Hi. Small contractors keep telling us that their people wear themselves out pushing barrows of rubble, bags and tools across sites. I'd like us to build a battery site carrier: a wheeled robot with a tipping deck that weighs its load, a lift at the rear and a tow ball. It should follow a worker, obey a radio joystick or run between printed markers. Think 40 a year. We have the usual mixed shop (machining, welding, sheet work, printing, assembly), and suppliers for castings, mouldings, extrusions, forgings, rubber, circuit boards, plating and coating.

The deck takes 100 kg, no higher than 700 mm, shows the weight to about a kilo, tips to at least 45° and has somewhere to bolt a basket. The lift takes 120 kg from the floor, with a step of 70 mm at most, up to deck height in half a minute. It tows a 500 kg trailer on the level: standard 50 mm ball, centre 330 mm up, good for a 2,400 N pull. Stay with 24 V and 2 kW of drive. I want 1.2 m/s, laden 10° ramps and 100 mm of ground clearance. A shift is ten hours with 20 km of driving and an hour of a 1,500 W tool on its 230 V socket. It recharges overnight from a 10 A socket.

It has to pass a 900 mm doorway and ride in a hoist 1.5 m long and 1.5 m high. Keep it under 350 kg empty, and let a crane lift it empty. It lives in rain, dust and mud with people right beside it, so finger gaps to ISO 13854, and it must stop when it touches someone. With no power it must hold on a ramp, yet we must be able to release it and push it.

---

**What the brief comes down to**

The mass budget is 276 kg. My tally of pieces runs about 10% over, so I size with 304 kg empty and 404 kg with a full deck.
- Ramp: 404 × 9.81 × sin 10° = 688 N, plus 6% rolling resistance (238 N), is 926 N. On 400 mm tyres that is 46 N m a wheel.
- Spin on dry floor: 991 N a wheel × 0.45 effective side friction × 600/650 × 0.2 m = 82 N m a wheel.
- Lift: 120 kg is 1,177 N, hanging behind the rear axle.

**1. Four driven wheels that steer by skidding**

Two driven wheels and castors would carry half the weight on the drive. In mud (friction 0.4) they grip with 780 N, less than the ramp's 926 N. Steered wheels need a linkage and room to swing. So four fixed wheels stand 650 apart on a 600 wheelbase. Each has a 500 W motor through 45:1, giving 67 rpm (1.4 m/s), 60 N m rated and 120 N m peak. The ramp is within the rating. A spin is above it and below the peak, so long spins heat the motors.

In that spin the outer wheel bearing sees (991 × 68.5 + 446 × 200)/36 = 4.4 kN if the weight is shared evenly. The columns load the rear wheels more, to perhaps 1.4 kN each, which makes 6.2 kN, against 7.8 kN static for a 6205. The axle is 42CrMo4, 25 mm at the bearings and the hub.

**2. Batteries between the axles, the tipping ram between the batteries**

The shift needs about 2.2 kWh for driving, 1.4 for electronics and brake coils, and 1.7 for the tool: 5.3 kWh. One 24 V, 150 Ah battery holds 3.6, so there are two, 7.2 kWh. They stand lengthwise in a folded 3 mm steel tub, 530 wide. An 80 mm well between them takes the ram, which keeps the deck at 617.

**3. A scale that nothing bypasses**

If the ram stood on the tub, its force would go round the load cells. Hinge and ram therefore both stand on a welded subframe, which rests on four 250 kg shear-beam cells through rubber mounts. An overloaded cell lands on its pad after 0.5 mm.

**4. A low hinge, so the load clears the lift**

The folded lift platform's ridge stands 80 behind the hinge axis. With the hinge in the deck's own plane, the lip would stand only 50 × cos 50° = 32 behind it, and rubble would fall down the gap. With the hinge 72 below the deck's top, the lip swings to 87 behind. A steel deflector on the platform sheds what trickles.

The ram's lever is 155 mm at the start. An even 100 kg and a 10 kg plate need 110 × 9.81 × 0.29/0.155 = 2.0 kN; the ram gives 4 kN, enough until the load's centre lies 600 ahead of the hinge, almost at the deck's front edge. Its 198 mm of travel tips the deck 50°.

**5. Two columns behind the tyres**

A single central mast would block the way from platform to deck, and the hitch. Swing arms for the 562 mm rise, working ±45°, would be 397 long with pivots above the rear axle, where the drives are. Two 64 × 150 columns leave the middle open.

In each column a 150 W motor turns a Tr 20 × 4 screw through a belt. At 375 rpm the geared motor gives 3.8 N m before losses. Lifting 1,500 N at 35% screw efficiency takes 2.7 N m. Load, carriage and platform weigh 1.3 kN together, so one side can carry nearly all of it. The thread's 4° lead locks itself.

Sliders on acetal pads take the overhang: 1,177 N at the platform's edge, 225 behind the screws, over 422 between sliders is 0.6 kN for both columns. The carriage rests on the nuts with 8 mm of lost motion, and slack switches stop it if it lands on something.

**6. Jacks under the lift's load**

With 120 kg on the platform's edge, 567 behind the rear axle, the tipping moment is 667 N m. Even with its mass centred between the axles, the machine would resist with only 895, and the columns move that centre back. So a 2 kN jack behind each column goes down beside the load's middle. The edge is then 157 behind the jacks (185 N m), and the batteries alone hold 435 N m. The lift loads the deck; no load travels on it. The platform folds up by hand and latches.

**7. The hitch sits ahead of the lift**

The ball stands in a recess in the rear wall, on a 10 mm shelf welded to both sides. For towing, the folded platform is raised clear. A 60 mm drawbar can then swing about 40° each way between the jacks.

**8. Stopping, holding and releasing**

Each motor has a spring-applied 4 N m brake: 180 N m at the wheel against 34 on the ramp. A button releases all four electrically. With flat batteries, two knobs do it through Bowden cables, and their switches disable the drive. Emergency stops, the bumper's contact edge and an edge on each jack open a safety relay, which drops two contactors.

**9. Rain and heat**

The lids, the rear panel and the cowl's back sit on 3 mm foam squeezed to 2. Four filter fans blow in, and air leaves downward under the nose and through two filters at the rear.

**Making, at 40 a year**
- Tub, subframe, deck and the frame behind the cowl: S235 plate, angle and box section, laser-cut, folded or sawn, welded and powder-coated. No press tools.
- Lids, most panels, cowl and column brackets: 5052 sheet, laser-cut and, where needed, folded; the cowl is also rolled and welded.
- Columns and side rails: 6063 extrusions with screw ribs. The column's section forms the sliders' channel and the motor's chamber, so neither is machined.
- Hubs, axles and bearing housings: turned, with bearing fits made in one chucking or ground in line.
- Fascia, light insert, handles and caps: PA12 printed in powder, which needs no mould.
- Bought: gearmotors, brakes, wheels, batteries, ram, jacks, lead screws, load cells, sensors, charger, inverter, computer and drivers.

**Cables**
- Wheels at rated torque draw 104 A and the inverter 69 A. Battery cable runs through a 250 A fuse, an isolator and the contactors to covered busbars.
- The main harness passes beside the batteries through oval grommets. Each column has one keyed plug under a cover. The ram's cable has a slack loop.

**Assembly**
1. Weld and coat the tub.
2. Build each wheel drive on the bench, put it in through the tub's top and bolt it to the wall; add the hub.
3. Fit column brackets, power units, wiring and batteries.
4. Close the rear; fit front deck, electronics tray and cowl; close the front.
5. Fit lids, load cells, subframe and tipping plate.
6. Add the frame behind the cowl, side rails and columns, then build the carriage round the platform and screw it to the sliders.
7. Fit the wheels, test every stop and calibrate the scale.

For service, tip the deck, swing up the prop that lies along the subframe's left keel, and lower the deck's front tube into its notch, at 48°. On the way down the driver limits the ram's pull to 1 kN, which puts 1 × 252/194 = 1.3 kN on the prop; the full 4 kN would put 5.2 on it, and it buckles at about 2.2. Without it only the ram would hold the deck up over the fitter. Then take off a lid, the battery's leads and its two clamps, lift it straight up (32 kg, so two people), and lay it on its side to pass under the side rail.

**Check against the brief**
- Deck 100 kg, height, tip: met; 617 mm, about 50°. Basket: met, four M10 holes.
- Weight to 1 kg: to be tested.
- Lift, step and time: met; 55 mm, 23 s from floor to deck. The jacks take their 13 s earlier, before the platform comes down. Lift, 120 kg: the motors can, but the platform's arms aren't shown to. With all the load on a rear corner, one arm's 6 × 29.5 notch over its peg could see 1,177 × 171/870 = 231 MPa, and S235 yields at 235. The arms must be deeper there or of stronger steel, then proof-loaded. A 53 mm gap remains to the deck, which small wheels would catch, so a loose bridge plate comes with every machine: 440 × 150 of 4 mm 5052 sheet, with a strip riveted underneath that drops into the gap. One wheel with all 1,177 N bends it with 1,177 × 0.053/4 = 16 N m, about 58 MPa over 100 mm of its width.
- Tow 500 kg: met on paper; 50 mm ball, centre 330 up, 532 N needed with a full deck, 1,200 N rated. The 2,400 N pull on the hitch is to be tested.
- 24 V, 2 kW, 1.2 m/s, 10° ramp: met; four 500 W motors, 1.4 m/s away from people, 46 of 60 N m if the wheels share the work evenly.
- Clearance: met, 130 mm.
- Doorway and hoist: met; 780 wide, 1,311 high, 1,290 long folded (1,382 with the platform down).
- Under 350 kg: met by estimate at 304, but over my own budget.
- Shift: to be tested. Recharge: met, about 4 h at 1,800 W, with 9 of the socket's 10 A.
- Crane: met by the rings' rating; the brackets and the beam that hold them are to be proof-loaded. Two opposite rings may carry all 304 kg, which is 215 each along slings at 45°. Plain M10 eye bolts, rated 230 kg, would fall short: the rear ones, pulled sideways, hold roughly half of that, and the front ones about 170 at that slant. So all four are swivel rings, rated 300 kg in any direction.
- Rain, dust and mud: to be tested. The nose's vents and the floor's drains are open to splash from below and need baffles, and the heat inside with clogged filters has to be worked out.
- ISO 13854: met on the drawing round the lift, with 25 mm or more. Missed at the wheels, where the tyres turn 325 − 48 − 265 = 12 from the tub and 7 from the column brackets; under the deck, whose ribs sink between the keels with 10 a side; and at the jacks, whose feet rise to 148 − 138 = 10 below their bodies. All three places need guards. Carriage plates only 25 from the columns would miss it: cushion strips, slot seals and transmitters narrow that gap to as little as 8, and the plates would pass the column brackets at 7. So each plate stands 24 farther in, and its front edge, the hinge and the platform 13 farther back. The plates then pass the brackets' rounded bend at √(19² + 33²) − 13 = 25, and the folded platform's arms pass it at 30 instead of 4. The folded platform passes the release knobs at 25 instead of 12, and the deck's lip at 30 instead of 17 when it is raised for towing. This costs 48 of the platform's width and widens its gap to the deck to 53. The top end switch, now farther from its magnet, is set to 2.1 mT instead of 4. Tipping is to be tried with rubble, as the deck's lip clears the folded platform's ridge by 7 instead of 20.
- Stop on touch: missed at the front and at the sides, which have only ultrasonic sensors; rear to be tested. The sides need contact edges on the same relay, within the doorway's spare 120 mm; what carries them outside the tyres, and still lets a wheel come off, has to be worked out. At the front, from 1.4 m/s even the brakes' full 3,600 N takes 404 × 1.4²/7,200 = 0.11 m, and the edge is 22 mm deep. It needs a deep foam bumper within the hoist's spare 210 mm, on a taller back than today's 35 mm lip, and near people a speed low enough to stop within the bumper's give; depth, back and speed have to be worked out together. With the trailer even 1.2 m/s takes 904 × 1.2²/7,200 = 0.18 m, more than such foam gives, so it will follow a worker more slowly, and the shift's 20 km must be tested at that speed. Follow, joystick and markers: to be tested. Hold without power: met by calculation. Pushing it with the brakes released: to be tested.
- Weak spots: no suspension beyond the tyres, and motor heat in repeated spins. With one wheel off the ground on the ramp, the other on its side needs 926/2 × 0.2 = 93 N m. How long the motors stand that, or a spin's 82, has to be worked out and set in the drivers.

The model that follows has no foam bumper, side contact edges, finger guards, splash baffles or stronger platform arms yet, and its release waits for them all. The loose bridge plate isn't drawn in it either, and must be added to its parts list.

design.py (build123d, millimetres) builds the pieces and their assembly, and ends with product, the parts list, where each made piece names the folder of its shop programs. Its other words: bodies: what moves as one, the first standing still; joins: how the copies of a body hold; joints: a tree, each at 0 in the pose drawn; after: joints that move first; stops: copies that meet at the end of a range; loops: pins that close a linkage; couples: gears, screws, belts and cables; rolls: how it runs on the floor; cables: drawn only; order: each copy with the way it comes from, and how far; show: about six seconds of the product at work; along: threaded on before the wire is fixed; bends: pressed aside as the other moves; carries: the load of its use; yearly: how many are made in a year; spec: the ratings, loads, sizes and flows of such a product; drives: what moves each axis; tools: tool points with their payload; unit: two parts of one bought reducer or screw. Part 1 of 6:

FILE: design.py
"""Four-wheel-drive site carrier with a tipping, weighing deck and a rear lift.

x runs across the robot, y from the cowl's face to the rear, z up from the floor.
Panels that come once share the robot's datum; pieces that repeat stand on their own.
"""
import collections
import math

from build123d import *


SIDES = (-1, 1)
UP, DOWN, FRONT, REAR, RIGHT, LEFT = (0, 0, 1), (0, 0, -1), (0, -1, 0), (0, 1, 0), (1, 0, 0), (-1, 0, 0)
CLEAR = {2: 2.5, 3: 3.4, 4: 4.5, 5: 5.5, 6: 6.6, 8: 9, 10: 11, 20: 21}  # clearance holes
PITCH = {3: 0.5, 4: 0.7, 5: 0.8, 6: 1, 8: 1.25, 10: 1.5, 12: 1.75, 16: 2, 20: 2.5}  # ISO coarse threads
CORE = {3: 2.5, 4: 3.3, 5: 4.2, 6: 5, 8: 6.8, 10: 8.5}  # tap drills
CLINCH_HOLE, STUD, STUD_LENGTH = {3: 4.2, 4: 5.4, 5: 6.4, 6: 8.7}, 4, 12  # self-clinching nuts and studs
PILOT = {2.2: 1.7, 2.9: 2.3}  # for tapping screws in nylon
SHEET, SKIN, VENT = 3, 2, 4.5  # chassis plate, panel sheet, vent in a welded tube
GASKET, SQUEEZED = 3, 2  # closed-cell foam under every lid, free and screwed down
FINGER_GAP = 25  # ISO 13854

# ---------------------------------------------------------------- chassis
BODY_HALF, TUB_LENGTH, TUB_BOTTOM, TUB_TOP, TUB_LIP = 265, 915, 134, 477, 45
GROUND_CLEARANCE = 130
FLOOR, INSIDE, UNDER_LIP, LIP_EDGE = TUB_BOTTOM + SHEET, BODY_HALF - SHEET, TUB_TOP - SHEET, BODY_HALF - TUB_LIP
LIP_LINE = 247  # screws and load cells on the tub's lips
BAY_FRONT, BAY_REAR = 189, 641  # battery bay
WELL_HALF = 40  # the actuator's well between the batteries
DRAIN, DRAINS = 10, [(0, 230), (0, 600), (-70, 90), (-70, 720), (-243, 415), (243, 415)]  # in each bay's floor
WAY_X, WAY_Z, WAY_HOLE, WAY_BORE = 106, 443, 50, 42  # the batteries' leads through the front bulkhead
TRUNK_X, TRUNK_Z, TRUNK_WAY = 59, 436, (62, 24)  # the fore-and-aft harness runs beside the batteries, not over them
WELL_WAY_Z, SIDE_WAY, SMALL_WAY = 300, (243, 452), 14
FRONT_WINDOW = (232, 158, 452)  # half width, sill, lintel
REAR_WINDOW = (172, 156, 253)  # for the inverter and the tow ball's nut
DECK_EDGE, DECK_LENGTH, DECK_TOP, EAR_EDGE = 184, 246, TUB_TOP + SHEET, 232  # the front deck; its ears carry the posts
DECK_AIR = (115, 215, 80, 136)  # the cowl's fans blow down through the deck on to the front motors
KERB = (3, 12)  # round those openings: wall, height
RISER_X, RISER_Y = 70, 112  # cable ways up into the cowl
FRAME_FRONT, RAM_SLOT, BATTERY_HATCH, REAR_HATCH = 170, (305, 610), (215, 639), (680, 805)  # the tub's welded top and its openings
LID_SPAN, LID_HALF, LID_FLANGE, LID_SCREWS = (187, 660), 87, 14, [(s * 45, y) for s in SIDES for y in (200, 651)]  # a lid over each battery
REAR_LID, REAR_LID_SCREWS = (228, 662, 850), [(x, y) for x in (-205, -70, 70, 205) for y in (671, 840)]  # half width, front, rear
SIDE_SONARS = ((360, 430), (460, 430))  # y, z
SONAR_HOLE = 18.3

# ---------------------------------------------------------------- front and rear panels
NOSE_DEPTH, NOSE_BOTTOM, NOSE_TOP, CHEEK_FLANGE = 45, 243, 478, 42
NOSE_SCREW_X, NOSE_SCREW_Z = 251, (260, 420, 447)
NOSE_VENTS, NOSE_VENT = range(-210, 211, 12), (28, 8)
LOWER_SCREWS = ((247, 210), (187, 148))
LOWER_TABS = (150, 202)
LAMP_X, LAMP_Z, LAMP_SIZE, LAMP_SCREWS, LEAD_HOLE = 190, 196, (78, 24, 10), 32, 8
ISOLATOR_AT, ISOLATOR_PLATE, ISOLATOR_KNOB, ISOLATOR_SCREWS, ISOLATOR_HOLE = (-95, 187), 65, 54, 23, 14
INLET_AT, INLET_CUT, INLET_SCREWS = (76, 196), (27.5, 20), 20  # IEC 60320 C14
BRAKE_BUTTON_AT, SMALL_HOLE = (123, 197), 12.2
BUMPER_HALF, BUMPER_FRONT, BUMPER_TOP, BUMPER_LIP = 386, -83, 413, 35
BUMPER_WING = (-8, -42)  # the wing's back edge at the body and at its tip
BUMPER_SCREW_X, BUMPER_SCREW_Z, BUMPER_KEY_HOLE, BUMPER_WAY = (234, 251), 394, 12, 9
EDGE_LENGTH, EDGE_HEIGHT, EDGE_DEPTH, EDGE_Z, EDGE_PLUG = 780, 23, 22, 391, (9, 4)
EDGE_SPIGOT = 6
REAR_PANEL, REAR_FILTERS = (190, 138, 270), ((-100, 204.5), (100, 204.5))  # half width, bottom, top; the rear bay's air outlets
REAR_SCREWS = [(x, z) for x in (-181, 0, 181) for z in (146, 262)]
REAR_FANS, REAR_SONAR, RELEASE_AT, RELEASE_DEPTH = ((-57, 395), (57, 395)), (205, 350), (190, 445), 45
REAR_LAMP_Z, OUTLET_Z, OUTLET_FLANGE, OUTLET_HOLE, OUTLET_SCREWS = 305, 400, 62, 46, 23.5  # CEE 7/3 socket
FAN_SIZE, FAN_DEPTH, FAN_PITCH, FAN_DUCT, GUARD_WIRE = 80, 25, 71.5, 76, 1.6
FILTER_FACE, FILTER_PROUD, FILTER_CUT, FILTER_DEPTH = 109, 6, 92, 16  # louvred filters
BALL_D, BALL_Y, BALL_Z, BALL_NECK = 50, 885, 330, 50  # ISO 1103 tow ball; it stands in a recess, ahead of the lift's path
SHELF, SHELF_TOP, SHELF_END = 10, BALL_Z - BALL_NECK, 40
RECESS_BACK, RECESS_MOUTH, RECESS_TOP = (118, 814), (145, TUB_LENGTH - SHEET), 452  # 65 clear round the ball for the coupling head

# ---------------------------------------------------------------- wheel drives; z runs out from the tub's wall along the axle
AXLE_Z, FRONT_AXLE, WHEELBASE, TRACK = 200, 110, 600, 650
AXLES = (FRONT_AXLE, FRONT_AXLE + WHEELBASE)
TYRE_D, TYRE_WIDTH, RIM_D, RIM_WIDTH, RIM_DISC = 400, 96, 202, 62, 4  # 400 x 100, on an 8 inch rim
TREAD_DEPTH, TREAD_BLOCKS, TREAD_ROW, TREAD_BLOCK, CROWN_R, SHOULDER_R = 4, 44, 12, (23, 19), 80, 30
WHEEL_MID = TRACK / 2 - BODY_HALF
STUD_CIRCLE = 100  # four M10 studs
PAD_SIZE, PAD_THICK, DRIVE_CIRCLE, DRIVE_HOLE = 116, 6, 96, 72.4
FLANGE_FACE = -SHEET - PAD_THICK
HOUSING_FLANGE_D, HOUSING_FLANGE, HOUSING_D, HOUSING_END, HOUSING_SPIGOT, HOUSING_SHOULDER = 118, 10, 72, 48, 60, 46
GEARBOX_FACE = FLANGE_FACE - HOUSING_FLANGE
WHEEL_BEARING, BEARING_AT = (25, 52, 15), (-16, 20)  # 6205-2RS
CLIP_AT, CLIP_GROOVE = BEARING_AT[1] + WHEEL_BEARING[2], (55, 2.15)  # DIN 472, 52 x 2
SEAL_AT, SEAL_LAND = 40, 32  # DIN 3760, 32 x 52 x 7
AXLE_TAIL, AXLE_TAIL_D, AXLE_SEAT_D, AXLE_END = -104, 22, 25, 99
TAIL_KEY, HUB_KEY = (6, 6, 50, 3.5, -52), (8, 7, 45, 4, 74)  # DIN 6885: width, height, length, depth in the axle, middle
TAIL_THREAD, SLIP = (10, 26, 32), 0.04  # both tapped ends: size, thread, hole; play of a slip fit
HUB_D, HUB_FLANGE, HUB_BARREL, HUB_END, HUB_WASHER = 130, 8, 50, AXLE_END + 1, (10.5, 36, 5)
HUB_FACE = WHEEL_MID - RIM_DISC / 2
HUB_BACK = HUB_FACE - HUB_FLANGE
GEARBOX_SIZE, GEARBOX_TOP, MOTOR_AT, GEAR_RATIO = (110, 86), 62, -64, 45
MOTOR_D, MOTOR_LENGTH, MOTOR_SHAFT = 100, 140, 14
BRAKE_D, BRAKE_LENGTH, BRAKE_CIRCLE, BRAKE_LEVER = 87, 42, 72, (12, 54)
BRAKE_WIRE, SHEATH_STOP = (22, 49), (-32, -24)  # the release wire runs beside the encoder, square to the lever's pivot
ENCODER_D, ENCODER_HEIGHT, ENCODER_SCREWS = 34, 18, 22

# ---------------------------------------------------------------- weighing subframe and tipping plate
CELL_LENGTH, CELL_WIDTH, CELL_HEIGHT, CELL_STEP, CELL_HOLES = 130, 30, 28, 3, (12, 37)
CELL_ENDS, CELL_PAD, CELL_LAND, CELL_EYE, CELL_GAP = (250, 905), (28, 10), 50, 115, 0.5  # overloaded, a cell's nose crosses the gap and lands on its pad
CELL_WAY, CELL_SLEEVE, MOUNT = sum(CELL_HOLES) / 2, (6, 16), (30, 15, 20)  # the cable leaves through the foot; rubber mount: diameter, height, studs
CELL_BOTTOM = TUB_TOP + CELL_PAD[1]
SUB_BOTTOM, SUB_ANGLE, SUB_WALL, SUB_FRONT, SUB_REAR, SUB_TUBE = CELL_BOTTOM + CELL_HEIGHT + MOUNT[1], 30, 4, 325, 830, 30
SUB_HALF, SUB_SIDE, SUB_BELLY, SUB_NOSE = 227, 6, 15, BATTERY_HATCH[0] - SUB_TUBE - 2  # the front tube lies ahead of the batteries' hatches
SUB_TOP, SUB_TUBE_LENGTH = SUB_BOTTOM + SUB_TUBE, 2 * (SUB_HALF - SUB_SIDE)
HINGE_Y, HINGE_Z, HINGE_X, HINGE_PIN, HINGE_R, TIP_ANGLE = 880, SUB_BOTTOM + SUB_TUBE / 2, 170, 16, 18, 50  # a low hinge swings the lip back over the folded platform
LUG, EAR, HINGE_PLAY, BUSH_OD = 12, 5, 0.5, 18
PLATE_HALF, PLATE_FRONT, PLATE_REAR, PLATE_TOP, PLATE_SKIRT, PLATE_TUBE = BODY_HALF - FINGER_GAP, 250, 930, 617, 25, 25
PLATE_UNDER, PLATE_TUBE_LENGTH = PLATE_TOP - SKIN, 2 * PLATE_HALF - 10
PLATE_TUBES = (SUB_FRONT + SUB_TUBE / 2, 847.5)
BASKET_HOLES = [(s * 215, y) for s in SIDES for y in (280, 800)]
KEEL, KEEL_GAP, RIB_GAP, RAM_PIN = 4, 54, 26, 12
RAM_FOOT, RAM_EYE, RAM_STROKE, RAM_FORCE = (340, 292), (627, 534), 200, 4000
RAM_LENGTH = math.dist(RAM_FOOT, RAM_EYE)
PROP, PROP_PIVOT, PROP_REACH = (5, 20), (680, 540), 443.5  # thickness and width; propped for service, the plate stands at 48 degrees
PROP_PEG = (300, PROP_PIVOT[1] - PROP[1] / 2 - 6.5)  # the stowed prop lies on the head of an M8 cap screw
BUFFER, BUFFER_X = (25, PLATE_UNDER - PLATE_TUBE - SUB_TOP, 18), SUB_HALF - 5  # diameter, height, stud; the lowered plate stays a finger's gap above the subframe

# ---------------------------------------------------------------- cowl
COWL_HALF, COWL_TOP, COWL_DEPTH, COWL_R, COWL_FOOT = 270, 1008, 150, 65, 38
COWL_SCREWS, DOUBLER = (30, 120), 6  # the feet are doubled against a pull on the handles
COWL_WINDOW, COWL_BACK = (204, 512, 826), (228, 492, 850)  # half width, bottom, top; the cover passes between the posts
BACK_SCREWS = [(s * 216, z) for s in SIDES for z in (502, 670, 838)] + [(0, 502), (0, 838)]
COWL_FANS = ((-175, 925), (175, 925))
COWL_SONAR_Z, COWL_WEEP = 600, (224, 10, 3)  # two weep slots under the cowl's back: x, width, height
TOP_Y, STOP_X, BEACON_X, SIGNAL_X, AERIAL_X, BIG_HOLE, AERIAL_HOLE, ROBOT_HEIGHT = 75, 154, -56, 63, 0, 22.3, 6.5, 1080
HANDLE_D, HANDLE_REACH, HANDLE_TOP, HANDLE_KNEE, HANDLE_FOOT, HANDLE_BEND = 28, 62, (206, 962), 762, (251, 689), 24
FASCIA_RIM = [(106, 980, 20), (147, 936, 30), (147, 750, 40), (99, 649, 12)]  # x, z, corner radius
FASCIA_CHIN, FASCIA_DEPTH, FASCIA_WALL, FASCIA_BAND, FASCIA_BAND_HALF = 631, 72, 4, (771, 805), 114
FASCIA_SLOPES = (14, 21)  # control panel, speaker panel
FASCIA_SCREWS, FASCIA_SEAT = ((78, 973), (138, 930), (139, 798), (122, 722)), 10
FASCIA_OPENING = [(106, 962), (126, 938), (126, 770), (90, 680)]
BUTTONS, BUTTON_HOLE = ((95, 956), (108, 925), (109, 887), (109, 849)), 19.2
METER_AT, METER_SIZE, METER_CUT, METER_SCREWS = (-39, 949), (64, 45), (46, 28), (28, 18.5)
DISPLAY_AT, DISPLAY_WINDOW, DISPLAY_SCREWS, DISPLAY_STAND = (37, 951), (66, 17), (37.5, 15.5), 7.6  # 1602 module
PANE, PANE_LAP, WEEP = 2, 3, 3  # the display's window is bonded into a rebate; a weep hole in the fascia's chin
CAMERA_Z, CAMERA_SLOT, CAMERA_BODY, CAMERA_BASE, CAMERA_SCREWS = 789, (148, 20), (174, 28), 120, 92
SPEAKER_Z, GRILLE_D, SPEAKER_CUT, SPEAKER_SCREWS, GRILLE_HOLE, GRILLE_PITCH = 722, 90, 70, 41, 3, 5.5
HOLE_SENSORS, HOLE_WINDOW, HOLE_SCREWS, HOLE_STAND = ((-72, 665), (0, 655), (72, 665)), (32, 12), 21, 4
SERVICE_AT = (-18, 778)  # y, z of the button in the fascia's side
INSERT_HALF, INSERT_BOTTOM, INSERT_TOP, INSERT_DEPTH, INSERT_SEAT, INSERT_FLANGE, INSERT_PLAY = 170, 495, 628, 18, 14, 4.5, 0.6
INSERT_SCREWS = [(s * 161, z) for s in SIDES for z in (504, 619)]
TWIN_SONARS, TWIN_PITCH, TWIN_D, TWIN_SCREWS, TWIN_FRAME = ((114, 592), (123, 526)), 15, 16, 27, (31, 12)
HEADLIGHT_Z, HEADLIGHT_D, HEADLIGHT_SCREWS = 540, 60, 39
TRAY_HALF, TRAY_Y, TRAY_TOP, TRAY_TOE = 215, 63, 800, 15
TRAY_SCREWS = [(x, 35) for x in (-180, -95, 95, 180)]
BOARD_SIZE, BOARD_CORNER, BOARD_HOLE, BOARD_AT, BOARD_STAND = (160, 100, 1.6), 3, 3.2, (100, 725), 8
BOARD_HOLES = [(s * 75, t * 45) for s in SIDES for t in SIDES]
PLUGS = {  # the middle of each socket on the board
    "buttons": (-52, 42), "display": (-25, 42), "hole sensors": (-6, 42), "speaker": (10, 42), "beacon": (22, 42), "signal": (34, 42), "headlight": (46, 42), "cowl fans": (58, 42),
    "cell 1": (-60, -42), "cell 2": (-44, -42), "cell 3": (-28, -42), "cell 4": (-12, -42), "inertial": (4, -42), "drivers": (20, -42), "lamps": (34, -42), "rear fans": (46, -42), "supply": (60, -42),
    "cowl sonars": (-70, 22), "body sonars": (-70, 8), "computer": (70, 24),
}

# ---------------------------------------------------------------- rear lift
COLUMN_X, COLUMN_WIDTH, COLUMN_FRONT, COLUMN_DEPTH, COLUMN_WALL, COLUMN_RIB = 340, 64, 945, 150, 3.5, 13
COLUMN_INNER, COLUMN_OUTER, COLUMN_REAR = COLUMN_X - COLUMN_WIDTH / 2, COLUMN_X + COLUMN_WIDTH / 2, COLUMN_FRONT + COLUMN_DEPTH
END_PLATE, COLUMN_TOP, CAP_TOP, CAP_WALL, CAP_SCREWS, CAP_BOSS = 15, 1255, 1304, 2.5, 66, (32, 7)
CAP_SONAR, CAP_WAY = (-29, 16), (23, -97, 6)  # a sonar looks rearward over the load; its cable's hole in the head plate
COLUMN_BOTTOM, HEAD_TOP, COLUMN_MID = GROUND_CLEARANCE + END_PLATE, COLUMN_TOP + END_PLATE, COLUMN_FRONT + COLUMN_DEPTH / 2
CHANNEL, COLUMN_SLOT = 80, 8  # the sliders' channel, and a slot too narrow for a finger (ISO 13857)
SCREW_Y = COLUMN_REAR - COLUMN_WALL - CHANNEL / 2
PORT_Y = CHANNEL / 2 + COLUMN_WALL - COLUMN_RIB / 2
PORTS, PORT_THREAD = [(s * (COLUMN_WIDTH - COLUMN_RIB) / 2, t * PORT_Y) for s in SIDES for t in SIDES], (5, 20, 24)
COLUMN_SCREW_X, COLUMN_SCREW_Z, NUT_STRIP, STRIP_SCREW_Z = 13, (200, 508, 748), (44, 6), 935
PILOT_Z, PILOT_HOLE = (175, 700), 8.7  # two screws hold the nut strip, and their heads locate the column in its bracket
LIFT_WAY, LIFT_WAY_AT, GLAND_HOLE, GLAND_ROOM = 25, (890, 392), 25.3, 40  # cable way from the tub to the column
SOCKET_THREAD, PLUG_THREAD, PLUG_REACH = (20, 1.5), (23, 1), 40  # the column's connector
COVER_HALF, COVER_SCREW, COVER_EAR = 25, (300, 34), 4  # guard over the connector, behind the tyre
BRACKET, BRACKET_R, BRACKET_TOP, BRACKET_EDGE, BRACKET_TOE = 5, 8, 730, 376, 800
BRACKET_BOLTS = ((897, 152), (897, 320), (885, 440), (825, 440))
REAR_RING_AT, FRONT_RING_X = (880, 543), 255
STRIP_WIDTH, STRIP_DEPTH, SLOT_LIP = 30, 14, (24, 3, 1.5)  # lips over the slot: width, foot, blade
LIMIT_Y, LIMIT_TOP, LIMIT_SIZE, LIMIT_SCREWS = COLUMN_FRONT + 47.5, 1030, (31, 30, 112), 20
TOP_MAGNET, TOP_MAGNET_GAP = (10, 30), 19  # depth, height; it gives 1.7 mT at the deck's height, trips the switch 8 higher at 2.1 mT, and stops this far under its middle
MAGNET, MAGNET_Y, MAGNET_SINK = (10, 5), 30, 7  # in the nut carrier; it trips the low switch at 15 mT, 4 above the stop, and gives 33 mT there
LOW_SWITCH, LOW_SCREW, LOW_GROOVE = (7.8, 28, 5.5), 9, 8  # the low switch lies sunk in the foot plate, under that magnet
GROOVE, GROOVE_X = 6, 18  # the foot plate's grooves lead the jack's and the rear edge's cables under the sliders
MOTOR_VENTS = (1110, 1130, 1150, 1170)  # in the column's inner wall
STOP_BLOCK, STOP_BOTTOM, STOP_AT, STOP_SCREW_Z = 4, 1180, 1240, (1192, 1222)  # the slider's neck runs into the block's slot
LEAD_D, LEAD, LEAD_JOURNAL, LEAD_NUT, LEAD_NUT_SCREWS = 20, 4, 15, 30, ((14, 17), (-14, -17))  # Tr 20 x 4
HEAD_BEARING, HEAD_BORE, FOOT_BUSH = (15, 35, 11), 30, 17  # 6202-2RS in an H7 seat
KEEPER, KEEPER_SCREWS, CARRIER, CARRIER_SINK = (28, 24, 3), (22, 17), 26, 18  # plate over that bearing; guide under the lead nut
CATCH, CATCH_SCREWS, CATCH_THREAD, LOST_MOTION = (8, 30, 13, 5.5, 11), ((15, -19), (-15, 19)), (6, 13, 17), 8  # ISO 7379: shoulder, head, thread; a snagged carriage leaves its nuts by no more than this
SLACK_SWITCH, SLACK_SCREWS, SLACK_DROP, SLACK_FINGER = (30, 16, 10), 10, 10, (21, 10)  # under the tongue; the carrier's finger, so far down and so high, holds it in
PULLEY_TEETH, BELT_PITCH, BELT_WIDTH, BELT_CENTRES, PULLEY_BORE, PULLEY_HUB, PULLEY_HEIGHT = 20, 5, 9, 70, 12, 4, 17  # HTD 5M
HEAD_SEAT, PULLEY_Z = HEAD_BEARING[2], HEAD_TOP
LIFT_MOTOR_D, LIFT_MOTOR_LENGTH, LIFT_MOTOR_SCREWS, LIFT_MOTOR_HOLE = 52, 190, 14, 27
SLIDER_WIDTH, SLIDER_HEIGHT, TONGUE, PAD, PAD_PLAY, PAD_SCREWS, TONGUE_SCREWS = 48, 60, 20, 10, 0.4, 10, (15, 45)
NECK, NECK_END, SLIDER_BORE = 6, -37, LEAD_NUT + 2  # the nut floats in the bore
TONGUE_THREAD, PAD_THREAD = (8, 15, 19), (5, 10, 13.5)  # size, thread, hole
SLIDER_HALF = CHANNEL / 2 - PAD - PAD_PLAY
JACK, JACK_FLANGE, JACK_SPAN, JACK_MOTOR, JACK_SCREW_Z = 40, 5, (148, 460), (38, 120), (205, 320, 435)  # a jack behind each column carries the lift's load to the floor
JACK_LEG, JACK_FOOT, JACK_STROKE, JACK_GLAND, JACK_FORCE = 32, (60, 8), 160, (24.5, 36, 162), 2000
REAR_EDGE = (45, 156, 456)  # a contact edge on each jack leads everything rigid in reverse: depth, bottom, top
CARRIAGE_HALF, CHEEK, CHEEK_SPAN = COLUMN_INNER - FINGER_GAP - 24, 12, (LIMIT_Y + LIMIT_SIZE[1] / 2 + FINGER_GAP, 1090)  # 24 more for the strips and transmitters in that gap, and for the brackets' bend
BEARER, BEARER_WALL, ARM, ARM_PLAY, ARM_HEIGHT = 30, 3, 6, 2, 50
LIFT_RAISED, PLATFORM_LOW, OVERTRAVEL = 129, 22, 15  # where the platform stands now, its lowest place, with room for the tyres' sag, and its run past the deck's height
TIP_LIFT = 70  # for tipping, the folded platform rises by this, to a finger's gap under the deck's lip
LIFT_STROKE = PLATE_TOP + OVERTRAVEL - PLATFORM_LOW - BEARER - SHEET
PLATFORM_UNDER, PLATFORM_FRONT, PLATFORM_REAR, BEARERS = PLATFORM_LOW + LIFT_RAISED, 983, 1277, (1038, 1133, 1208)
PLATFORM_TOP = PLATFORM_UNDER + BEARER + SHEET
PLATFORM_EDGE, EDGE_DROP, DEFLECTOR = (1238, 24), 8, (1256, 1285)  # the contact edge's middle and width; it hangs in the lee of a plate that sheds tipped loads
FOLD_AT, FOLD_ROD, FOLD_NOSE, FOLD_ANGLE = (1006, PLATFORM_UNDER + 20), 16, 16, 97  # for tipping, the platform folds up past centre
PEG, REST_PEG, FOLD_PEG_REACH = 13, (1106, PLATFORM_UNDER + 14), 45  # the heads of two M8 screws stop it both ways
FOLD_SHIM = (16.5, 28, 1.5)  # chosen to suit the width that the columns give
LATCH_AT, LATCH_THREAD, LATCH_PIN, LATCH_HOLE, LATCH_THROW = (80, -5), (12, 1.5, 20), 6, 6.5, 5.5  # an index plunger, so far behind and below the hinge, locks the folded platform
PLATFORM_SCREWS = [(x, y) for x in (-206, 0, 206) for y in BEARERS]
NUT_FLANGE = 10
SLIDERS = (COLUMN_BOTTOM + CARRIER + NUT_FLANGE + LIFT_RAISED, STOP_AT - SLIDER_HEIGHT - LIFT_STROKE + LIFT_RAISED)
CARRIAGE_TOP = SLIDERS[1] + SLIDER_HEIGHT
TOP_MAGNET_Z = LIMIT_TOP - TOP_MAGNET_GAP - LIFT_STROKE + LIFT_RAISED

# ---------------------------------------------------------------- side rails and the frame behind the cowl
RAIL_INNER, RAIL_BOTTOM, RAIL_TOP, RAIL_FRONT, RAIL_WALL, RAIL_RIB = 322, 778, 890, 168, 2.5, 12
RAIL_PORTS, RAIL_WAY = (842, 866), (COLUMN_X, 808)
RAIL_PORT_X = COLUMN_OUTER - RAIL_RIB / 2
BLOCK, BLOCK_EDGE, BLOCK_HEEL, RAIL_BUTTON, RAIL_KEY = 8, 380, 310, (360, 810), (340, 792)
POST, POST_WIDTH, POST_X, POST_Y, POST_FOOT, POST_SCREWS = 40, 30, 248, 200, 8, 34
BEAM_BOTTOM, BEAM_HEIGHT, BEAM_END = 768, 60, 8
RAIL_SCREWS, RAIL_SCREW_Z, NUT_BLOCK = (238, 260), 800, 10
ROLLER_AT, ROLLER_D, ROLLER_WIDTH = (249, 866), 70, 12
NUT_BLOCK_HOLES, NUT_BLOCK_BOLT, NUT_BLOCK_THREAD = [(y, RAIL_SCREW_Z) for y in RAIL_SCREWS] + [ROLLER_AT], 230, (6, 12, 16)
COLUMN_WAYS = [(COLUMN_X, LIFT_WAY_AT[1]), RAIL_WAY]
GUSSET, RING_PAD = (24, 78), (34, 10)

# ---------------------------------------------------------------- electrics
BATTERY_SIZE, BATTERY_X, BATTERY_POLES, BATTERY_SEAT, BATTERY_PAD = (144, 412, 300), 143, 45, (60, 30), (40, 24)  # the seat's reach and height, and its foam pads
BATTERY_Y, HATCH_HALF = sum(BATTERY_HATCH) / 2, LIP_EDGE - BATTERY_X
CLAMP, CLAMP_X, CLAMP_SCREW_Z = (40, 56, 30), 160, 457  # the battery's clamps: width, reach, height
BATTERY_TOP = FLOOR + BATTERY_SIZE[2]
UNITS = {  # width, height, depth, and the studs from the middle
    "Charger": (240, 140, 78, (128, 50)),
    "Inverter": (300, 118, 88, (158, 40)),
    "Motor driver": (104, 90, 36, (59, 0)),
    "Busbar block": (104, 96, 36, (59, 0)),
    "Fuse block": (120, 76, 34, (66, 0)),
    "Contactor": (52, 52, 68, (34, 0)),
    "Inertial unit": (36, 36, 16, (25, 0)),
    "Computer": (110, 110, 70, (62, 0)),
    "Safety relay": (68, 90, 66, (42, 0)),
    "Converter": (74, 74, 32, (44, 0)),
    "Receiver": (60, 74, 26, (37, 0)),
}
ON_FRONT_BULKHEAD = [("Charger", 0, 215), ("Motor driver", -74, 345), ("Busbar block", 74, 350)]
UNDER_DECK = [("Fuse block", 0, 46)]
ON_REAR_BULKHEAD = [("Motor driver", 0, 215), ("Motor driver", -80, 345), ("Motor driver", 80, 345), ("Inertial unit", 0, 440)]
ON_FLOOR = [("Contactor", -38, 52), ("Contactor", 52, 52), ("Inverter", 0, 832)]
ON_TRAY = [("Computer", -130, 725), ("Safety relay", -150, 590), ("Converter", 0, 590), ("Receiver", 150, 590)]
BUSBAR_STUDS = [(u, v) for v in (36, 12, -12, -36) for u in (-39, -13, 13, 39)]  # two rows of minus, two of plus
FUSE_STUDS = {"battery": (40, -24, 22), "main": (25.5, 2, 22), "control": (15, 27, 12)}  # pairs: u, v, cap; the plus bar joins both batteries to the right end of a MEGA and a MIDI fuse
CONTACTOR_STUDS, LUG_CAP, LUG_HEIGHT = 15, 22, 18  # a 50 mm2 lug under its cap
FLOOR_EARTHS, LOWER_EARTH, REAR_EARTH = [(135, 42), (135, 28), (135, 14), (205, 782), (205, 797)], (LAMP_X - LAMP_SCREWS / 2, LAMP_Z), (0, 205)  # a stud for each earth wire
UNIT_FOOT, UNIT_STRIP, UNIT_FAN = 3, (12, 14), 80  # mounting foot; terminal strip on the top edge: height, depth; fan opening
TRANSMITTER, TRANSMITTER_AT, CHEEK_TRANSMITTER = (80, 20, 14), (110, 1105), (27, 55)  # one under the platform, and one on each cheek beside the lower tongue


# ================================================================ features
def at(point, z=UP, x=None):
    """A place at a point, with its z axis, and its x axis if that matters."""
    return Location(Plane(point, x_dir=x or (REAR if abs(Vector(z).normalized().X) > 0.9 else RIGHT), z_dir=z))


def across(axis, level=0):
    """The sketch plane across an axis: (y, z) for X, (x, z) for Y, (x, y) for Z."""
    return {"X": Plane.YZ.offset(level), "Y": Plane.XZ.offset(-level), "Z": Plane.XY.offset(level)}[axis]


def outline(corners, plane=Plane.XY):
    """A polygon; a third number rounds that corner."""
    with BuildSketch() as shape:
        with BuildLine():
            Polyline(*[c[:2] for c in corners], close=True)
        make_face()
        for u, v, *radius in corners:
            if radius and radius[0]:
                fillet(shape.vertices().sort_by_distance((u, v, 0))[0], radius[0])
    return shape.sketch.moved(plane.location)


def both(half):
    """The right half of an outline, and its mirror image."""
    return [*half, *[(-c[0], *c[1:]) for c in reversed(half) if c[0]]]


def oblong(u0, u1, v0, v1, r=0):
    return [(u0, v0, r), (u1, v0, r), (u1, v1, r), (u0, v1, r)]


def prism(axis, start, end, corners, mode=Mode.ADD):
    way = {"X": RIGHT, "Y": REAR, "Z": UP}[axis]
    extrude(outline(corners, across(axis, min(start, end))), abs(end - start), dir=way, mode=mode)


def block(x0, x1, y0, y1, z0, z1, mode=Mode.ADD):
    with Locations(((x0 + x1) / 2, (y0 + y1) / 2, (z0 + z1) / 2)):
        Box(abs(x1 - x0), abs(y1 - y0), abs(z1 - z0), mode=mode)


def rods(d, points, way, length, mode=Mode.ADD):
    with Locations(*[at(p, way) for p in points]):
        Cylinder(d / 2, length, align=(Align.CENTER, Align.CENTER, Align.MIN), mode=mode)


def holes(d, points, way, depth):
    rods(d, points, way, depth, Mode.SUBTRACT)


def pierce(d, axis, start, end, spots):
    """Holes along an axis, at spots of the plane across it."""
    holes(d, [across(axis, min(start, end)).from_local_coords(s) for s in spots], {"X": RIGHT, "Y": REAR, "Z": UP}[axis], abs(end - start))


def tapped(size, thread, depth, points, way):
    holes(size, points, way, thread)
    holes(CORE[size], points, way, depth)


def countersunk(size, points, way, depth):
    """Holes for ISO 10642 heads."""
    holes(CLEAR[size], points, way, depth)
    with Locations(*[at(p, way) for p in points]):
        Cone(1.12 * size, 0, 1.12 * size, align=(Align.CENTER, Align.CENTER, Align.MIN), mode=Mode.SUBTRACT)


def slots(plane, spots, length, width, depth, turn=0):
    with BuildSketch() as cut:
        with Locations(*spots):
            SlotOverall(length, width, rotation=turn)
    extrude(cut.sketch.moved(plane.location), depth, both=True, mode=Mode.SUBTRACT)


def fold(axis, start, end, line, thick, radii=None):
    """Sheet folded along an axis. line is one of its faces; the metal lies to its left. radii: inside radius of each bend."""
    line = [Vector(p) for p in line]
    ways = [(b - a).normalized() for a, b in zip(line, line[1:])]
    lefts = [Vector(-w.Y, w.X) for w in ways]
    near, far = [(line[0], 0)], [(line[0] + lefts[0] * thick, 0)]
    for k, r in enumerate(radii or [thick] * (len(line) - 2)):
        turns_left = ways[k].cross(ways[k + 1]).Z > 0
        near.append((line[k + 1], r + thick * turns_left))
        far.append((line[k + 1] + (lefts[k] + lefts[k + 1]) * (thick / (1 + lefts[k].dot(lefts[k + 1]))), r + thick * (not turns_left)))
    ends = [(line[-1], 0), (line[-1] + lefts[-1] * thick, 0)]
    prism(axis, start, end, [(p.X, p.Y, r) for p, r in near + ends + far[::-1]])


def turned(profile, mode=Mode.ADD):
    """A profile of (radius, z), revolved about z."""
    revolve(outline(profile, Plane.XZ), Axis.Z, mode=mode)


def circle(diameter, count=4, start=45):
    return [(diameter / 2 * math.cos(math.radians(start + 360 * k / count)), diameter / 2 * math.sin(math.radians(start + 360 * k / count))) for k in range(count)]


def around(centre, offsets):
    return [(centre[0] + u, centre[1] + v) for u, v in offsets]


def corners(u, v):
    return sorted({(s * u, t * v) for s in SIDES for t in SIDES})


def pairs(spots):
    return [(s * u, v) for u, v in spots for s in SIDES]


def unit_studs(units):
    return [spot for name, u, v in units for spot in around((u, v), corners(*UNITS[name][3]))]


def mirrored(piece):
    with BuildPart() as other:
        add(piece)
        mirror(about=Plane.YZ, mode=Mode.REPLACE)
    return other.part


def tube(width, height, wall, length):
    """Box section along x, about its middle."""
    with BuildPart() as piece:
        prism("X", -length / 2, length / 2, oblong(-width / 2, width / 2, -height / 2, height / 2, 1.5 * wall))
        prism("X", -length / 2, length / 2, oblong(wall - width / 2, width / 2 - wall, wall - height / 2, height / 2 - wall, wall / 2), Mode.SUBTRACT)
    return piece.part


def filter_cuts(start, end, centres):
    """Square cut-outs along y for snap-in filters."""
    for x, z in centres:
        prism("Y", start, end, oblong(x - FILTER_CUT / 2, x + FILTER_CUT / 2, z - FILTER_CUT / 2, z + FILTER_CUT / 2, 1), Mode.SUBTRACT)


def gasket(axis, level, outside, opening, screws, size):
    with BuildPart() as foam:
        prism(axis, level, level + GASKET, oblong(*outside, 4))
        prism(axis, level, level + GASKET, oblong(*opening, 10), Mode.SUBTRACT)
        pierce(CLEAR[size], axis, level, level + GASKET, screws)
    return foam.part


# ================================================================ chassis
def along_cells(*distances):
    """Spots on the lips, so far from each load cell's fixed end."""
    return pairs([(LIP_LINE, y) for h in distances for y in (CELL_ENDS[0] + h, CELL_ENDS[1] - h)])


def lip_bolts():
    return pairs([(LIP_LINE, y) for y in (*COWL_SCREWS, POST_Y - POST_SCREWS, POST_Y + POST_SCREWS)])


def make_tub():
    with BuildPart() as tub:
        fold("Y", 0, TUB_LENGTH, [(-LIP_EDGE, TUB_TOP), (-BODY_HALF, TUB_TOP), (-BODY_HALF, TUB_BOTTOM), (BODY_HALF, TUB_BOTTOM), (BODY_HALF, TUB_TOP), (LIP_EDGE, TUB_TOP)], SHEET)
        walls = ("X", -BODY_HALF, BODY_HALF)
        pierce(DRIVE_HOLE, *walls, [(y, AXLE_Z) for y in AXLES])
        pierce(CLEAR[8], *walls, [spot for y in AXLES for spot in around((y, AXLE_Z), circle(DRIVE_CIRCLE))] + list(BRACKET_BOLTS))
        pierce(SONAR_HOLE, *walls, SIDE_SONARS)
        pierce(GLAND_HOLE, *walls, [LIFT_WAY_AT])
        lips = ("Z", UNDER_LIP, TUB_TOP)
        pierce(CLINCH_HOLE[6], *lips, lip_bolts())
        pierce(CLEAR[8], *lips, along_cells(*CELL_HOLES))
        pierce(CELL_SLEEVE[0], *lips, along_cells(CELL_WAY))
        pierce(DRAIN, "Z", TUB_BOTTOM, FLOOR, DRAINS)
        pierce(STUD, "Z", TUB_BOTTOM, FLOOR, unit_studs(ON_FLOOR) + FLOOR_EARTHS)
    return tub.part


def cross_wall(y, end=True):
    """A plate that fills the tub's section, from y rearward; at the tub's ends it rises between the lips."""
    nick = SHEET + 1  # clears the tub's bends
    tongue = [(LIP_EDGE - 0.5, UNDER_LIP), (LIP_EDGE - 0.5, TUB_TOP)] if end else []
    prism("Y", y, y + SHEET, both([(INSIDE - nick, FLOOR), (INSIDE, FLOOR + nick), (INSIDE, UNDER_LIP - nick), (INSIDE - nick, UNDER_LIP), *tongue]))


def make_front_frame():
    half, sill, lintel = FRONT_WINDOW
    with BuildPart() as frame:
        cross_wall(0)
        prism("Y", 0, SHEET, oblong(-half, half, sill, lintel, 10), Mode.SUBTRACT)
        pierce(CLINCH_HOLE[4], "Y", 0, SHEET, pairs(LOWER_SCREWS))
    return frame.part


def make_rear_wall():
    half, sill, lintel = REAR_WINDOW
    through = ("Y", TUB_LENGTH - SHEET, TUB_LENGTH)
    with BuildPart() as wall:
        cross_wall(TUB_LENGTH - SHEET)
        prism(*through, oblong(-half, half, sill, lintel, 10), Mode.SUBTRACT)
        pierce(CLINCH_HOLE[4], *through, REAR_SCREWS)
        pierce(3, *through, pairs([(LAMP_X + s * LAMP_SCREWS, REAR_LAMP_Z) for s in SIDES]))
        pierce(LEAD_HOLE, *through, pairs([(LAMP_X, REAR_LAMP_Z)]))
        prism(*through, oblong(-RECESS_MOUTH[0], RECESS_MOUTH[0], SHELF_TOP, RECESS_TOP, 3), Mode.SUBTRACT)
        pierce(SONAR_HOLE, *through, pairs([REAR_SONAR]))
        pierce(BIG_HOLE, *through, pairs([RELEASE_AT]))
    return wall.part


def clamp_screws():
    return pairs([(CLAMP_X + s * CLAMP[0] / 4, CLAMP_SCREW_Z) for s in SIDES])


def small_ways():
    return [(0, WELL_WAY_Z), *pairs([SIDE_WAY])]


def bulkhead(y, units, way, ways):
    with BuildPart() as wall:
        cross_wall(y, end=False)
        slots(across("Y", y), pairs([(TRUNK_X, TRUNK_Z)]), *TRUNK_WAY, SHEET, 90)
        pierce(way, "Y", y, y + SHEET, ways)
        pierce(STUD, "Y", y, y + SHEET, unit_studs(units))
        pierce(CLINCH_HOLE[5], "Y", y, y + SHEET, clamp_screws())
    return wall.part


def make_front_bulkhead():
    return bulkhead(BAY_FRONT - SHEET, ON_FRONT_BULKHEAD, WAY_HOLE, pairs([(WAY_X, WAY_Z)]))


def make_rear_bulkhead():
    return bulkhead(BAY_REAR, ON_REAR_BULKHEAD, SMALL_WAY, small_ways())


def make_well_wall():
    with BuildPart() as wall:
        block(-SKIN / 2, SKIN / 2, 0, BAY_REAR - BAY_FRONT, 0, UNDER_LIP - FLOOR)
    return wall.part


def make_motor_pad():
    with BuildPart() as pad:
        prism("Z", 0, PAD_THICK, oblong(-PAD_SIZE / 2, PAD_SIZE / 2, -PAD_SIZE / 2, PAD_SIZE / 2, 20))
        pierce(DRIVE_HOLE, "Z", 0, PAD_THICK, [(0, 0)])
        pierce(CLEAR[8], "Z", 0, PAD_THICK, circle(DRIVE_CIRCLE))
    return pad.part


def make_cell_pad():
    width, thick = CELL_PAD
    with BuildPart() as pad:
        prism("Z", 0, thick, oblong(-width / 2, width / 2, 0, CELL_LENGTH, 3))
        pierce(8, "Z", 0, thick, [(0, y) for y in CELL_HOLES])
        pierce(CELL_SLEEVE[0], "Z", 0, thick, [(0, CELL_WAY)])
    return pad.part


def frame_nuts():
    return pairs([(BATTERY_X + x, y) for x, y in LID_SCREWS]) + [(x, y) for x, y in REAR_LID_SCREWS if y < REAR_HATCH[0]]


def tail_nuts():
    return [(x, y) for x, y in REAR_LID_SCREWS if y > REAR_HATCH[1]]


def make_hatch_frame():
    """Seam-welded between the lips, over the bulkheads and the well's walls."""
    through, spine, (front, rear) = ("Z", UNDER_LIP, TUB_TOP), BATTERY_X - HATCH_HALF, BATTERY_HATCH
    with BuildPart() as frame:
        prism(*through, both([(LIP_EDGE, FRAME_FRONT), (LIP_EDGE, front), (spine, front, 5), (spine, rear, 5), (LIP_EDGE, rear), (LIP_EDGE, REAR_HATCH[0])]))
        prism(*through, oblong(1 - WELL_HALF, WELL_HALF - 1, *RAM_SLOT, 3), Mode.SUBTRACT)
        pierce(CLINCH_HOLE[5], *through, frame_nuts())
    return frame.part


def make_tail_deck():
    through = ("Z", UNDER_LIP, TUB_TOP)
    with BuildPart() as deck:
        prism(*through, oblong(-LIP_EDGE, LIP_EDGE, REAR_HATCH[1], TUB_LENGTH - SHEET))
        pierce(CLINCH_HOLE[5], *through, tail_nuts())
    return deck.part


SEAT_HALF, SEAT_END = BATTERY_SIZE[0] / 2 + SQUEEZED, BATTERY_SIZE[1] / 2 + SQUEEZED


def make_battery_seat():
    """Stands on the floor round one end of a battery."""
    reach, height = BATTERY_SEAT
    with BuildPart() as seat:
        fold("Z", 0, height, [(-SEAT_HALF, SEAT_END - reach), (-SEAT_HALF, SEAT_END), (SEAT_HALF, SEAT_END), (SEAT_HALF, SEAT_END - reach)], SHEET)
    return seat.part


def make_battery_pad():
    with BuildPart() as pad:
        with BuildSketch():
            RectangleRounded(*BATTERY_PAD, 3)
        extrude(amount=GASKET)
    return pad.part


def make_hitch_shelf():
    """Carries the ball's pull to both side walls."""
    through, rear = ("Z", SHELF_TOP - SHELF, SHELF_TOP), TUB_LENGTH - SHEET
    with BuildPart() as shelf:
        prism(*through, both([(RECESS_BACK[0] + 12, REAR_HATCH[1], 10), (INSIDE, rear - SHELF_END), (INSIDE, rear)]))
        pierce(CLEAR[20], *through, [(0, BALL_Y)])
    return shelf.part


OUTLET_PLACE = at((-(RECESS_BACK[0] + RECESS_MOUTH[0]) / 2, (RECESS_BACK[1] + RECESS_MOUTH[1]) / 2, OUTLET_Z), (RECESS_MOUTH[1] - RECESS_BACK[1], RECESS_MOUTH[0] - RECESS_BACK[0], 0), UP)
OUTLET_SPOTS = corners(OUTLET_SCREWS, OUTLET_SCREWS)


def make_hitch_recess():
    inward = -Plane(OUTLET_PLACE).z_dir
    with BuildPart() as recess:
        fold("Z", SHELF_TOP, UNDER_LIP, both([RECESS_MOUTH, RECESS_BACK]), SHEET)
        filter_cuts(RECESS_BACK[1] - SHEET, RECESS_BACK[1], REAR_FANS)
        holes(OUTLET_HOLE, [OUTLET_PLACE.position], inward, SHEET)
        holes(CLINCH_HOLE[4], [(OUTLET_PLACE * Pos(*spot)).position for spot in OUTLET_SPOTS], inward, SHEET)
    return recess.part


def make_right_nose_cheek():
    face = SKIN - NOSE_DEPTH
    with BuildPart() as cheek:
        fold("Z", NOSE_BOTTOM + 2 * SKIN, NOSE_TOP - 2 * SKIN, [(BODY_HALF - CHEEK_FLANGE, face), (BODY_HALF, face), (BODY_HALF, 0)], SHEET)
        pierce(CLINCH_HOLE[4], "Y", face, face + SHEET, [(NOSE_SCREW_X, z) for z in NOSE_SCREW_Z])
        pierce(CLINCH_HOLE[5], "Y", face, face + SHEET, [(x, BUMPER_SCREW_Z) for x in BUMPER_SCREW_X])
    return cheek.part


def make_left_nose_cheek():
    return mirrored(make_right_nose_cheek())


def make_front_panel():
    face = ("Y", -NOSE_DEPTH, SKIN - NOSE_DEPTH)
    with BuildPart() as panel:
        fold("X", -BODY_HALF, BODY_HALF, [(-0.5, NOSE_TOP), (-NOSE_DEPTH, NOSE_TOP), (-NOSE_DEPTH, NOSE_BOTTOM), (-0.5, NOSE_BOTTOM)], SKIN)
        pierce(CLEAR[4], *face, pairs([(NOSE_SCREW_X, z) for z in NOSE_SCREW_Z]))
        pierce(CLEAR[5], *face, pairs([(x, BUMPER_SCREW_Z) for x in BUMPER_SCREW_X]))
        pierce(LEAD_HOLE, *face, [(0, EDGE_Z)])
        slots(across("Z", NOSE_BOTTOM), [(x, SKIN - NOSE_DEPTH / 2) for x in NOSE_VENTS], *NOSE_VENT, SKIN, 90)
    return panel.part


def lower_panel_nuts():
    return pairs([(LAMP_X + s * LAMP_SCREWS, LAMP_Z) for s in SIDES]) + around(INLET_AT, corners(INLET_SCREWS, 0))


def make_lower_panel():
    top, (inner, outer), through = NOSE_BOTTOM - 0.5, LOWER_TABS, ("Y", -SKIN, 0)
    with BuildPart() as panel:
        prism(*through, both([(inner, TUB_BOTTOM), (inner + 3, GROUND_CLEARANCE), (outer - 3, GROUND_CLEARANCE), (outer, TUB_BOTTOM), (BODY_HALF, TUB_BOTTOM, 4), (BODY_HALF, top)]))
        pierce(CLEAR[4], *through, pairs(LOWER_SCREWS) + around(ISOLATOR_AT, [(s * ISOLATOR_SCREWS, s * ISOLATOR_SCREWS) for s in SIDES]))
        pierce(CLINCH_HOLE[3], *through, lower_panel_nuts())
        pierce(STUD, *through, [LOWER_EARTH])
        pierce(LEAD_HOLE, *through, pairs([(LAMP_X, LAMP_Z)]))
        pierce(ISOLATOR_HOLE, *through, [ISOLATOR_AT])
        pierce(SMALL_HOLE, *through, [BRAKE_BUTTON_AT])
        (x, z), (w, h) = INLET_AT, INLET_CUT
        prism(*through, oblong(x - w / 2, x + w / 2, z - h / 2, z + h / 2, 2), Mode.SUBTRACT)
    return panel.part


REAR_SEAT = TUB_LENGTH + SQUEEZED


def make_rear_panel():
    half, bottom, top = REAR_PANEL
    through = ("Y", REAR_SEAT, REAR_SEAT + SKIN)
    with BuildPart() as panel:
        prism(*through, oblong(-half, half, bottom, top, 6))
        pierce(CLEAR[4], *through, REAR_SCREWS)
        pierce(STUD, *through, [REAR_EARTH])
        filter_cuts(*through[1:], REAR_FILTERS)
    return panel.part


def make_rear_gasket():
    return gasket("Y", TUB_LENGTH, (-REAR_PANEL[0], *REAR_PANEL), (-REAR_WINDOW[0], *REAR_WINDOW), REAR_SCREWS, 4)

def make_bumper():
    root, tip = BUMPER_WING
    nose, bottom, back = BODY_HALF + 1, BUMPER_TOP - BUMPER_LIP, -NOSE_DEPTH - 2 * SHEET
    screws = pairs([(x, BUMPER_SCREW_Z) for x in BUMPER_SCREW_X])
    with BuildPart() as bumper:
        fold("X", -BUMPER_HALF, BUMPER_HALF, [(back, BUMPER_TOP), (BUMPER_FRONT, BUMPER_TOP), (BUMPER_FRONT, bottom)], SHEET)
        fold("X", -INSIDE, INSIDE, [(-NOSE_DEPTH, bottom + 6), (-NOSE_DEPTH, BUMPER_TOP), (back - 1, BUMPER_TOP)], SHEET)
        for s in SIDES:  # wings over the tyres
            prism("Z", BUMPER_TOP - SHEET, BUMPER_TOP, [(s * nose, back), (s * BUMPER_HALF, back), (s * BUMPER_HALF, tip, 6), (s * nose, root, 3)])
            block(s * INSIDE, s * nose, back - 2, back, bottom, BUMPER_TOP, Mode.SUBTRACT)  # bend relief
        pierce(CLEAR[5], "Y", -NOSE_DEPTH - SHEET, -NOSE_DEPTH, screws)
        pierce(BUMPER_KEY_HOLE, "Y", BUMPER_FRONT, BUMPER_FRONT + SHEET, screws)
        pierce(BUMPER_WAY, "Y", BUMPER_FRONT, -NOSE_DEPTH, [(0, EDGE_Z)])
    return bumper.part


def make_front_deck():
    """It laps the hatch frame; it and the cowl are bedded on sealant."""
    through = ("Z", TUB_TOP, DECK_TOP)
    with BuildPart() as deck:
        prism(*through, both([(BODY_HALF, 0, 3), (BODY_HALF, DECK_LENGTH, 3), (EAR_EDGE, DECK_LENGTH, 3), (EAR_EDGE, DECK_EDGE, 2)]))
        for s in SIDES:
            prism(*through, oblong(s * DECK_AIR[0], s * DECK_AIR[1], *DECK_AIR[2:], 10), Mode.SUBTRACT)
        pierce(CLEAR[6], *through, lip_bolts())
        pierce(WAY_HOLE, *through, pairs([(RISER_X, RISER_Y)]))
        pierce(CLINCH_HOLE[5], *through, TRAY_SCREWS)
        pierce(STUD, *through, unit_studs(UNDER_DECK))
    return deck.part


def make_deck_kerb():
    """Bonded into an air opening, it keeps any water on the deck off the brakes below."""
    (wall, height), u, v, play = KERB, (DECK_AIR[1] - DECK_AIR[0]) / 2, (DECK_AIR[3] - DECK_AIR[2]) / 2, 0.2
    with BuildPart() as kerb:
        for grow, start, end in ((-play, -SHEET, 0), (wall, 0, 2), (0, 2, height)):
            prism("Z", start, end, oblong(-u - grow, u + grow, -v - grow, v + grow, 10 + grow))
        prism("Z", -SHEET, height, oblong(wall - u, u - wall, wall - v, v - wall, 10 - wall), Mode.SUBTRACT)
    return kerb.part


LID_SEAT = TUB_TOP + SQUEEZED


def make_battery_lid():
    top = LID_SEAT + LID_FLANGE
    with BuildPart() as lid:
        fold("Y", *LID_SPAN, [(-LID_HALF, top), (-LID_HALF, LID_SEAT), (LID_HALF, LID_SEAT), (LID_HALF, top)], SKIN)
        pierce(CLEAR[5], "Z", LID_SEAT, LID_SEAT + SKIN, LID_SCREWS)
    return lid.part


def make_battery_gasket():
    half = LID_HALF - 2 * SKIN
    return gasket("Z", TUB_TOP, (-half, half, *LID_SPAN), (-HATCH_HALF, HATCH_HALF, *BATTERY_HATCH), LID_SCREWS, 5)


def make_deck_lid():
    through = ("Z", LID_SEAT, LID_SEAT + SHEET)
    with BuildPart() as lid:
        prism(*through, oblong(-REAR_LID[0], *REAR_LID, 4))
        pierce(CLEAR[5], *through, REAR_LID_SCREWS)
    return lid.part


def make_deck_gasket():
    return gasket("Z", TUB_TOP, (-REAR_LID[0], *REAR_LID), (-LIP_EDGE, LIP_EDGE, *REAR_HATCH), REAR_LID_SCREWS, 5)


def make_battery_clamp():
    """Screwed to a bulkhead; its slots let it be pushed down on the battery."""
    width, reach, height = CLAMP
    with BuildPart() as clamp:
        fold("X", -width / 2, width / 2, [(0, height), (0, 0), (reach, 0)], SHEET)
        slots(across("Y"), [(s * width / 4, CLAMP_SCREW_Z - BATTERY_TOP) for s in SIDES], 9, CLEAR[5], SHEET, 90)
    return clamp.part


# ================================================================ wheel drive
def housing_profile():
    """Outside from the spigot to the mouth, and the bore from the mouth to the spigot."""
    flange, barrel, spigot, bore = HOUSING_FLANGE_D / 2, HOUSING_D / 2, HOUSING_SPIGOT / 2 - SLIP / 2, WHEEL_BEARING[1] / 2
    tail = GEARBOX_FACE - 3
    outside = [(spigot - 0.5, tail), (spigot, tail + 0.5), (spigot, GEARBOX_FACE), (flange - 0.5, GEARBOX_FACE), (flange, GEARBOX_FACE + 0.5),
               (flange, FLANGE_FACE - 0.5), (flange - 0.5, FLANGE_FACE), (barrel, FLANGE_FACE), (barrel, HOUSING_END - 1), (barrel - 1, HOUSING_END)]
    inside = [(bore + 0.6, HOUSING_END), (bore, HOUSING_END - 1), (bore, BEARING_AT[0]), (HOUSING_SHOULDER / 2, BEARING_AT[0]), (HOUSING_SHOULDER / 2, tail)]
    return outside, inside


def make_bearing_housing():
    outside, inside = housing_profile()
    with BuildPart() as housing:
        turned(outside + inside)
        holes(CLIP_GROOVE[0], [(0, 0, CLIP_AT)], UP, CLIP_GROOVE[1])
        pierce(CLEAR[8], "Z", GEARBOX_FACE, FLANGE_FACE, circle(DRIVE_CIRCLE))
    return housing.part


SPACER_LENGTH = BEARING_AT[1] - BEARING_AT[0] - WHEEL_BEARING[2]
OUTER_SPACER, INNER_SPACER = (HOUSING_SHOULDER, WHEEL_BEARING[1] - 0.2), (WHEEL_BEARING[0] + 0.3, SEAL_LAND)


def spacer(bore, outside):
    with BuildPart() as ring:
        turned([(bore / 2, 0), (outside / 2 - 0.5, 0), (outside / 2, 0.5), (outside / 2, SPACER_LENGTH - 0.5), (outside / 2 - 0.5, SPACER_LENGTH), (bore / 2, SPACER_LENGTH)])
    return ring.part


def make_outer_spacer():
    return spacer(*OUTER_SPACER)


def make_inner_spacer():
    return spacer(*INNER_SPACER)


def axle_profile():
    """From the gearbox end to the seal land, and the hub's seat."""
    tail, seat, land, hub = (AXLE_TAIL_D - SLIP) / 2, WHEEL_BEARING[0] / 2, SEAL_LAND / 2, (AXLE_SEAT_D - SLIP) / 2
    start = BEARING_AT[0] + 1
    inner = [(tail - 1, AXLE_TAIL), (tail, AXLE_TAIL + 1), (tail, start), (seat - 0.5, start), (seat, start + 1), (seat, CLIP_AT), (land - 0.7, CLIP_AT), (land, CLIP_AT + 2), (land, HUB_BACK)]
    return inner, [(hub, HUB_BACK), (hub, AXLE_END - 1), (hub - 1, AXLE_END)]


def make_axle():
    inner, outer = axle_profile()
    with BuildPart() as axle:
        turned([(0, AXLE_TAIL), *inner, *outer, (0, AXLE_END)])
        tapped(*TAIL_THREAD, [(0, 0, AXLE_END)], DOWN)
        tapped(*TAIL_THREAD, [(0, 0, AXLE_TAIL)], UP)
        for (width, _, length, depth, middle), d in ((TAIL_KEY, AXLE_TAIL_D), (HUB_KEY, AXLE_SEAT_D)):
            slots(across("X", d / 2), [(0, middle)], length, width, depth, 90)
    return axle.part


def hub_profile():
    flange, barrel, bore = HUB_D / 2, HUB_BARREL / 2, AXLE_SEAT_D / 2
    outside = [(flange - 1, HUB_BACK), (flange, HUB_BACK + 1), (flange, HUB_FACE - 1), (flange - 1, HUB_FACE), (barrel, HUB_FACE), (barrel, HUB_END - 1), (barrel - 1, HUB_END)]
    return outside, [(bore + 0.5, HUB_END), (bore, HUB_END - 0.5), (bore, HUB_BACK + 0.8), (bore + 0.8, HUB_BACK)]


HUB_KEYWAY = AXLE_SEAT_D / 2 + 3.3


def make_hub():
    outside, inside = hub_profile()
    with BuildPart() as hub:
        turned(outside + inside)
        block(0, HUB_KEYWAY, -HUB_KEY[0] / 2, HUB_KEY[0] / 2, HUB_BACK, HUB_END, Mode.SUBTRACT)
        pierce(10, "Z", HUB_BACK, HUB_FACE, circle(STUD_CIRCLE))
    return hub.part


# ================================================================ subframe and tipping plate
SUB_LENGTH = SUB_REAR - SUB_FRONT
SUB_HOLES = [s * ((CELL_ENDS[1] - CELL_ENDS[0]) / 2 - CELL_EYE) for s in SIDES]


def make_subframe_rail():
    with BuildPart() as rail:
        prism("Y", -SUB_LENGTH / 2, SUB_LENGTH / 2, [(0, 0), (SUB_ANGLE, 0), (SUB_ANGLE, SUB_WALL), (SUB_WALL, SUB_WALL), (SUB_WALL, SUB_ANGLE), (0, SUB_ANGLE)])
        pierce(CLEAR[8], "Z", 0, SUB_WALL, [(LIP_LINE - SUB_HALF, y) for y in SUB_HOLES])
    return rail.part
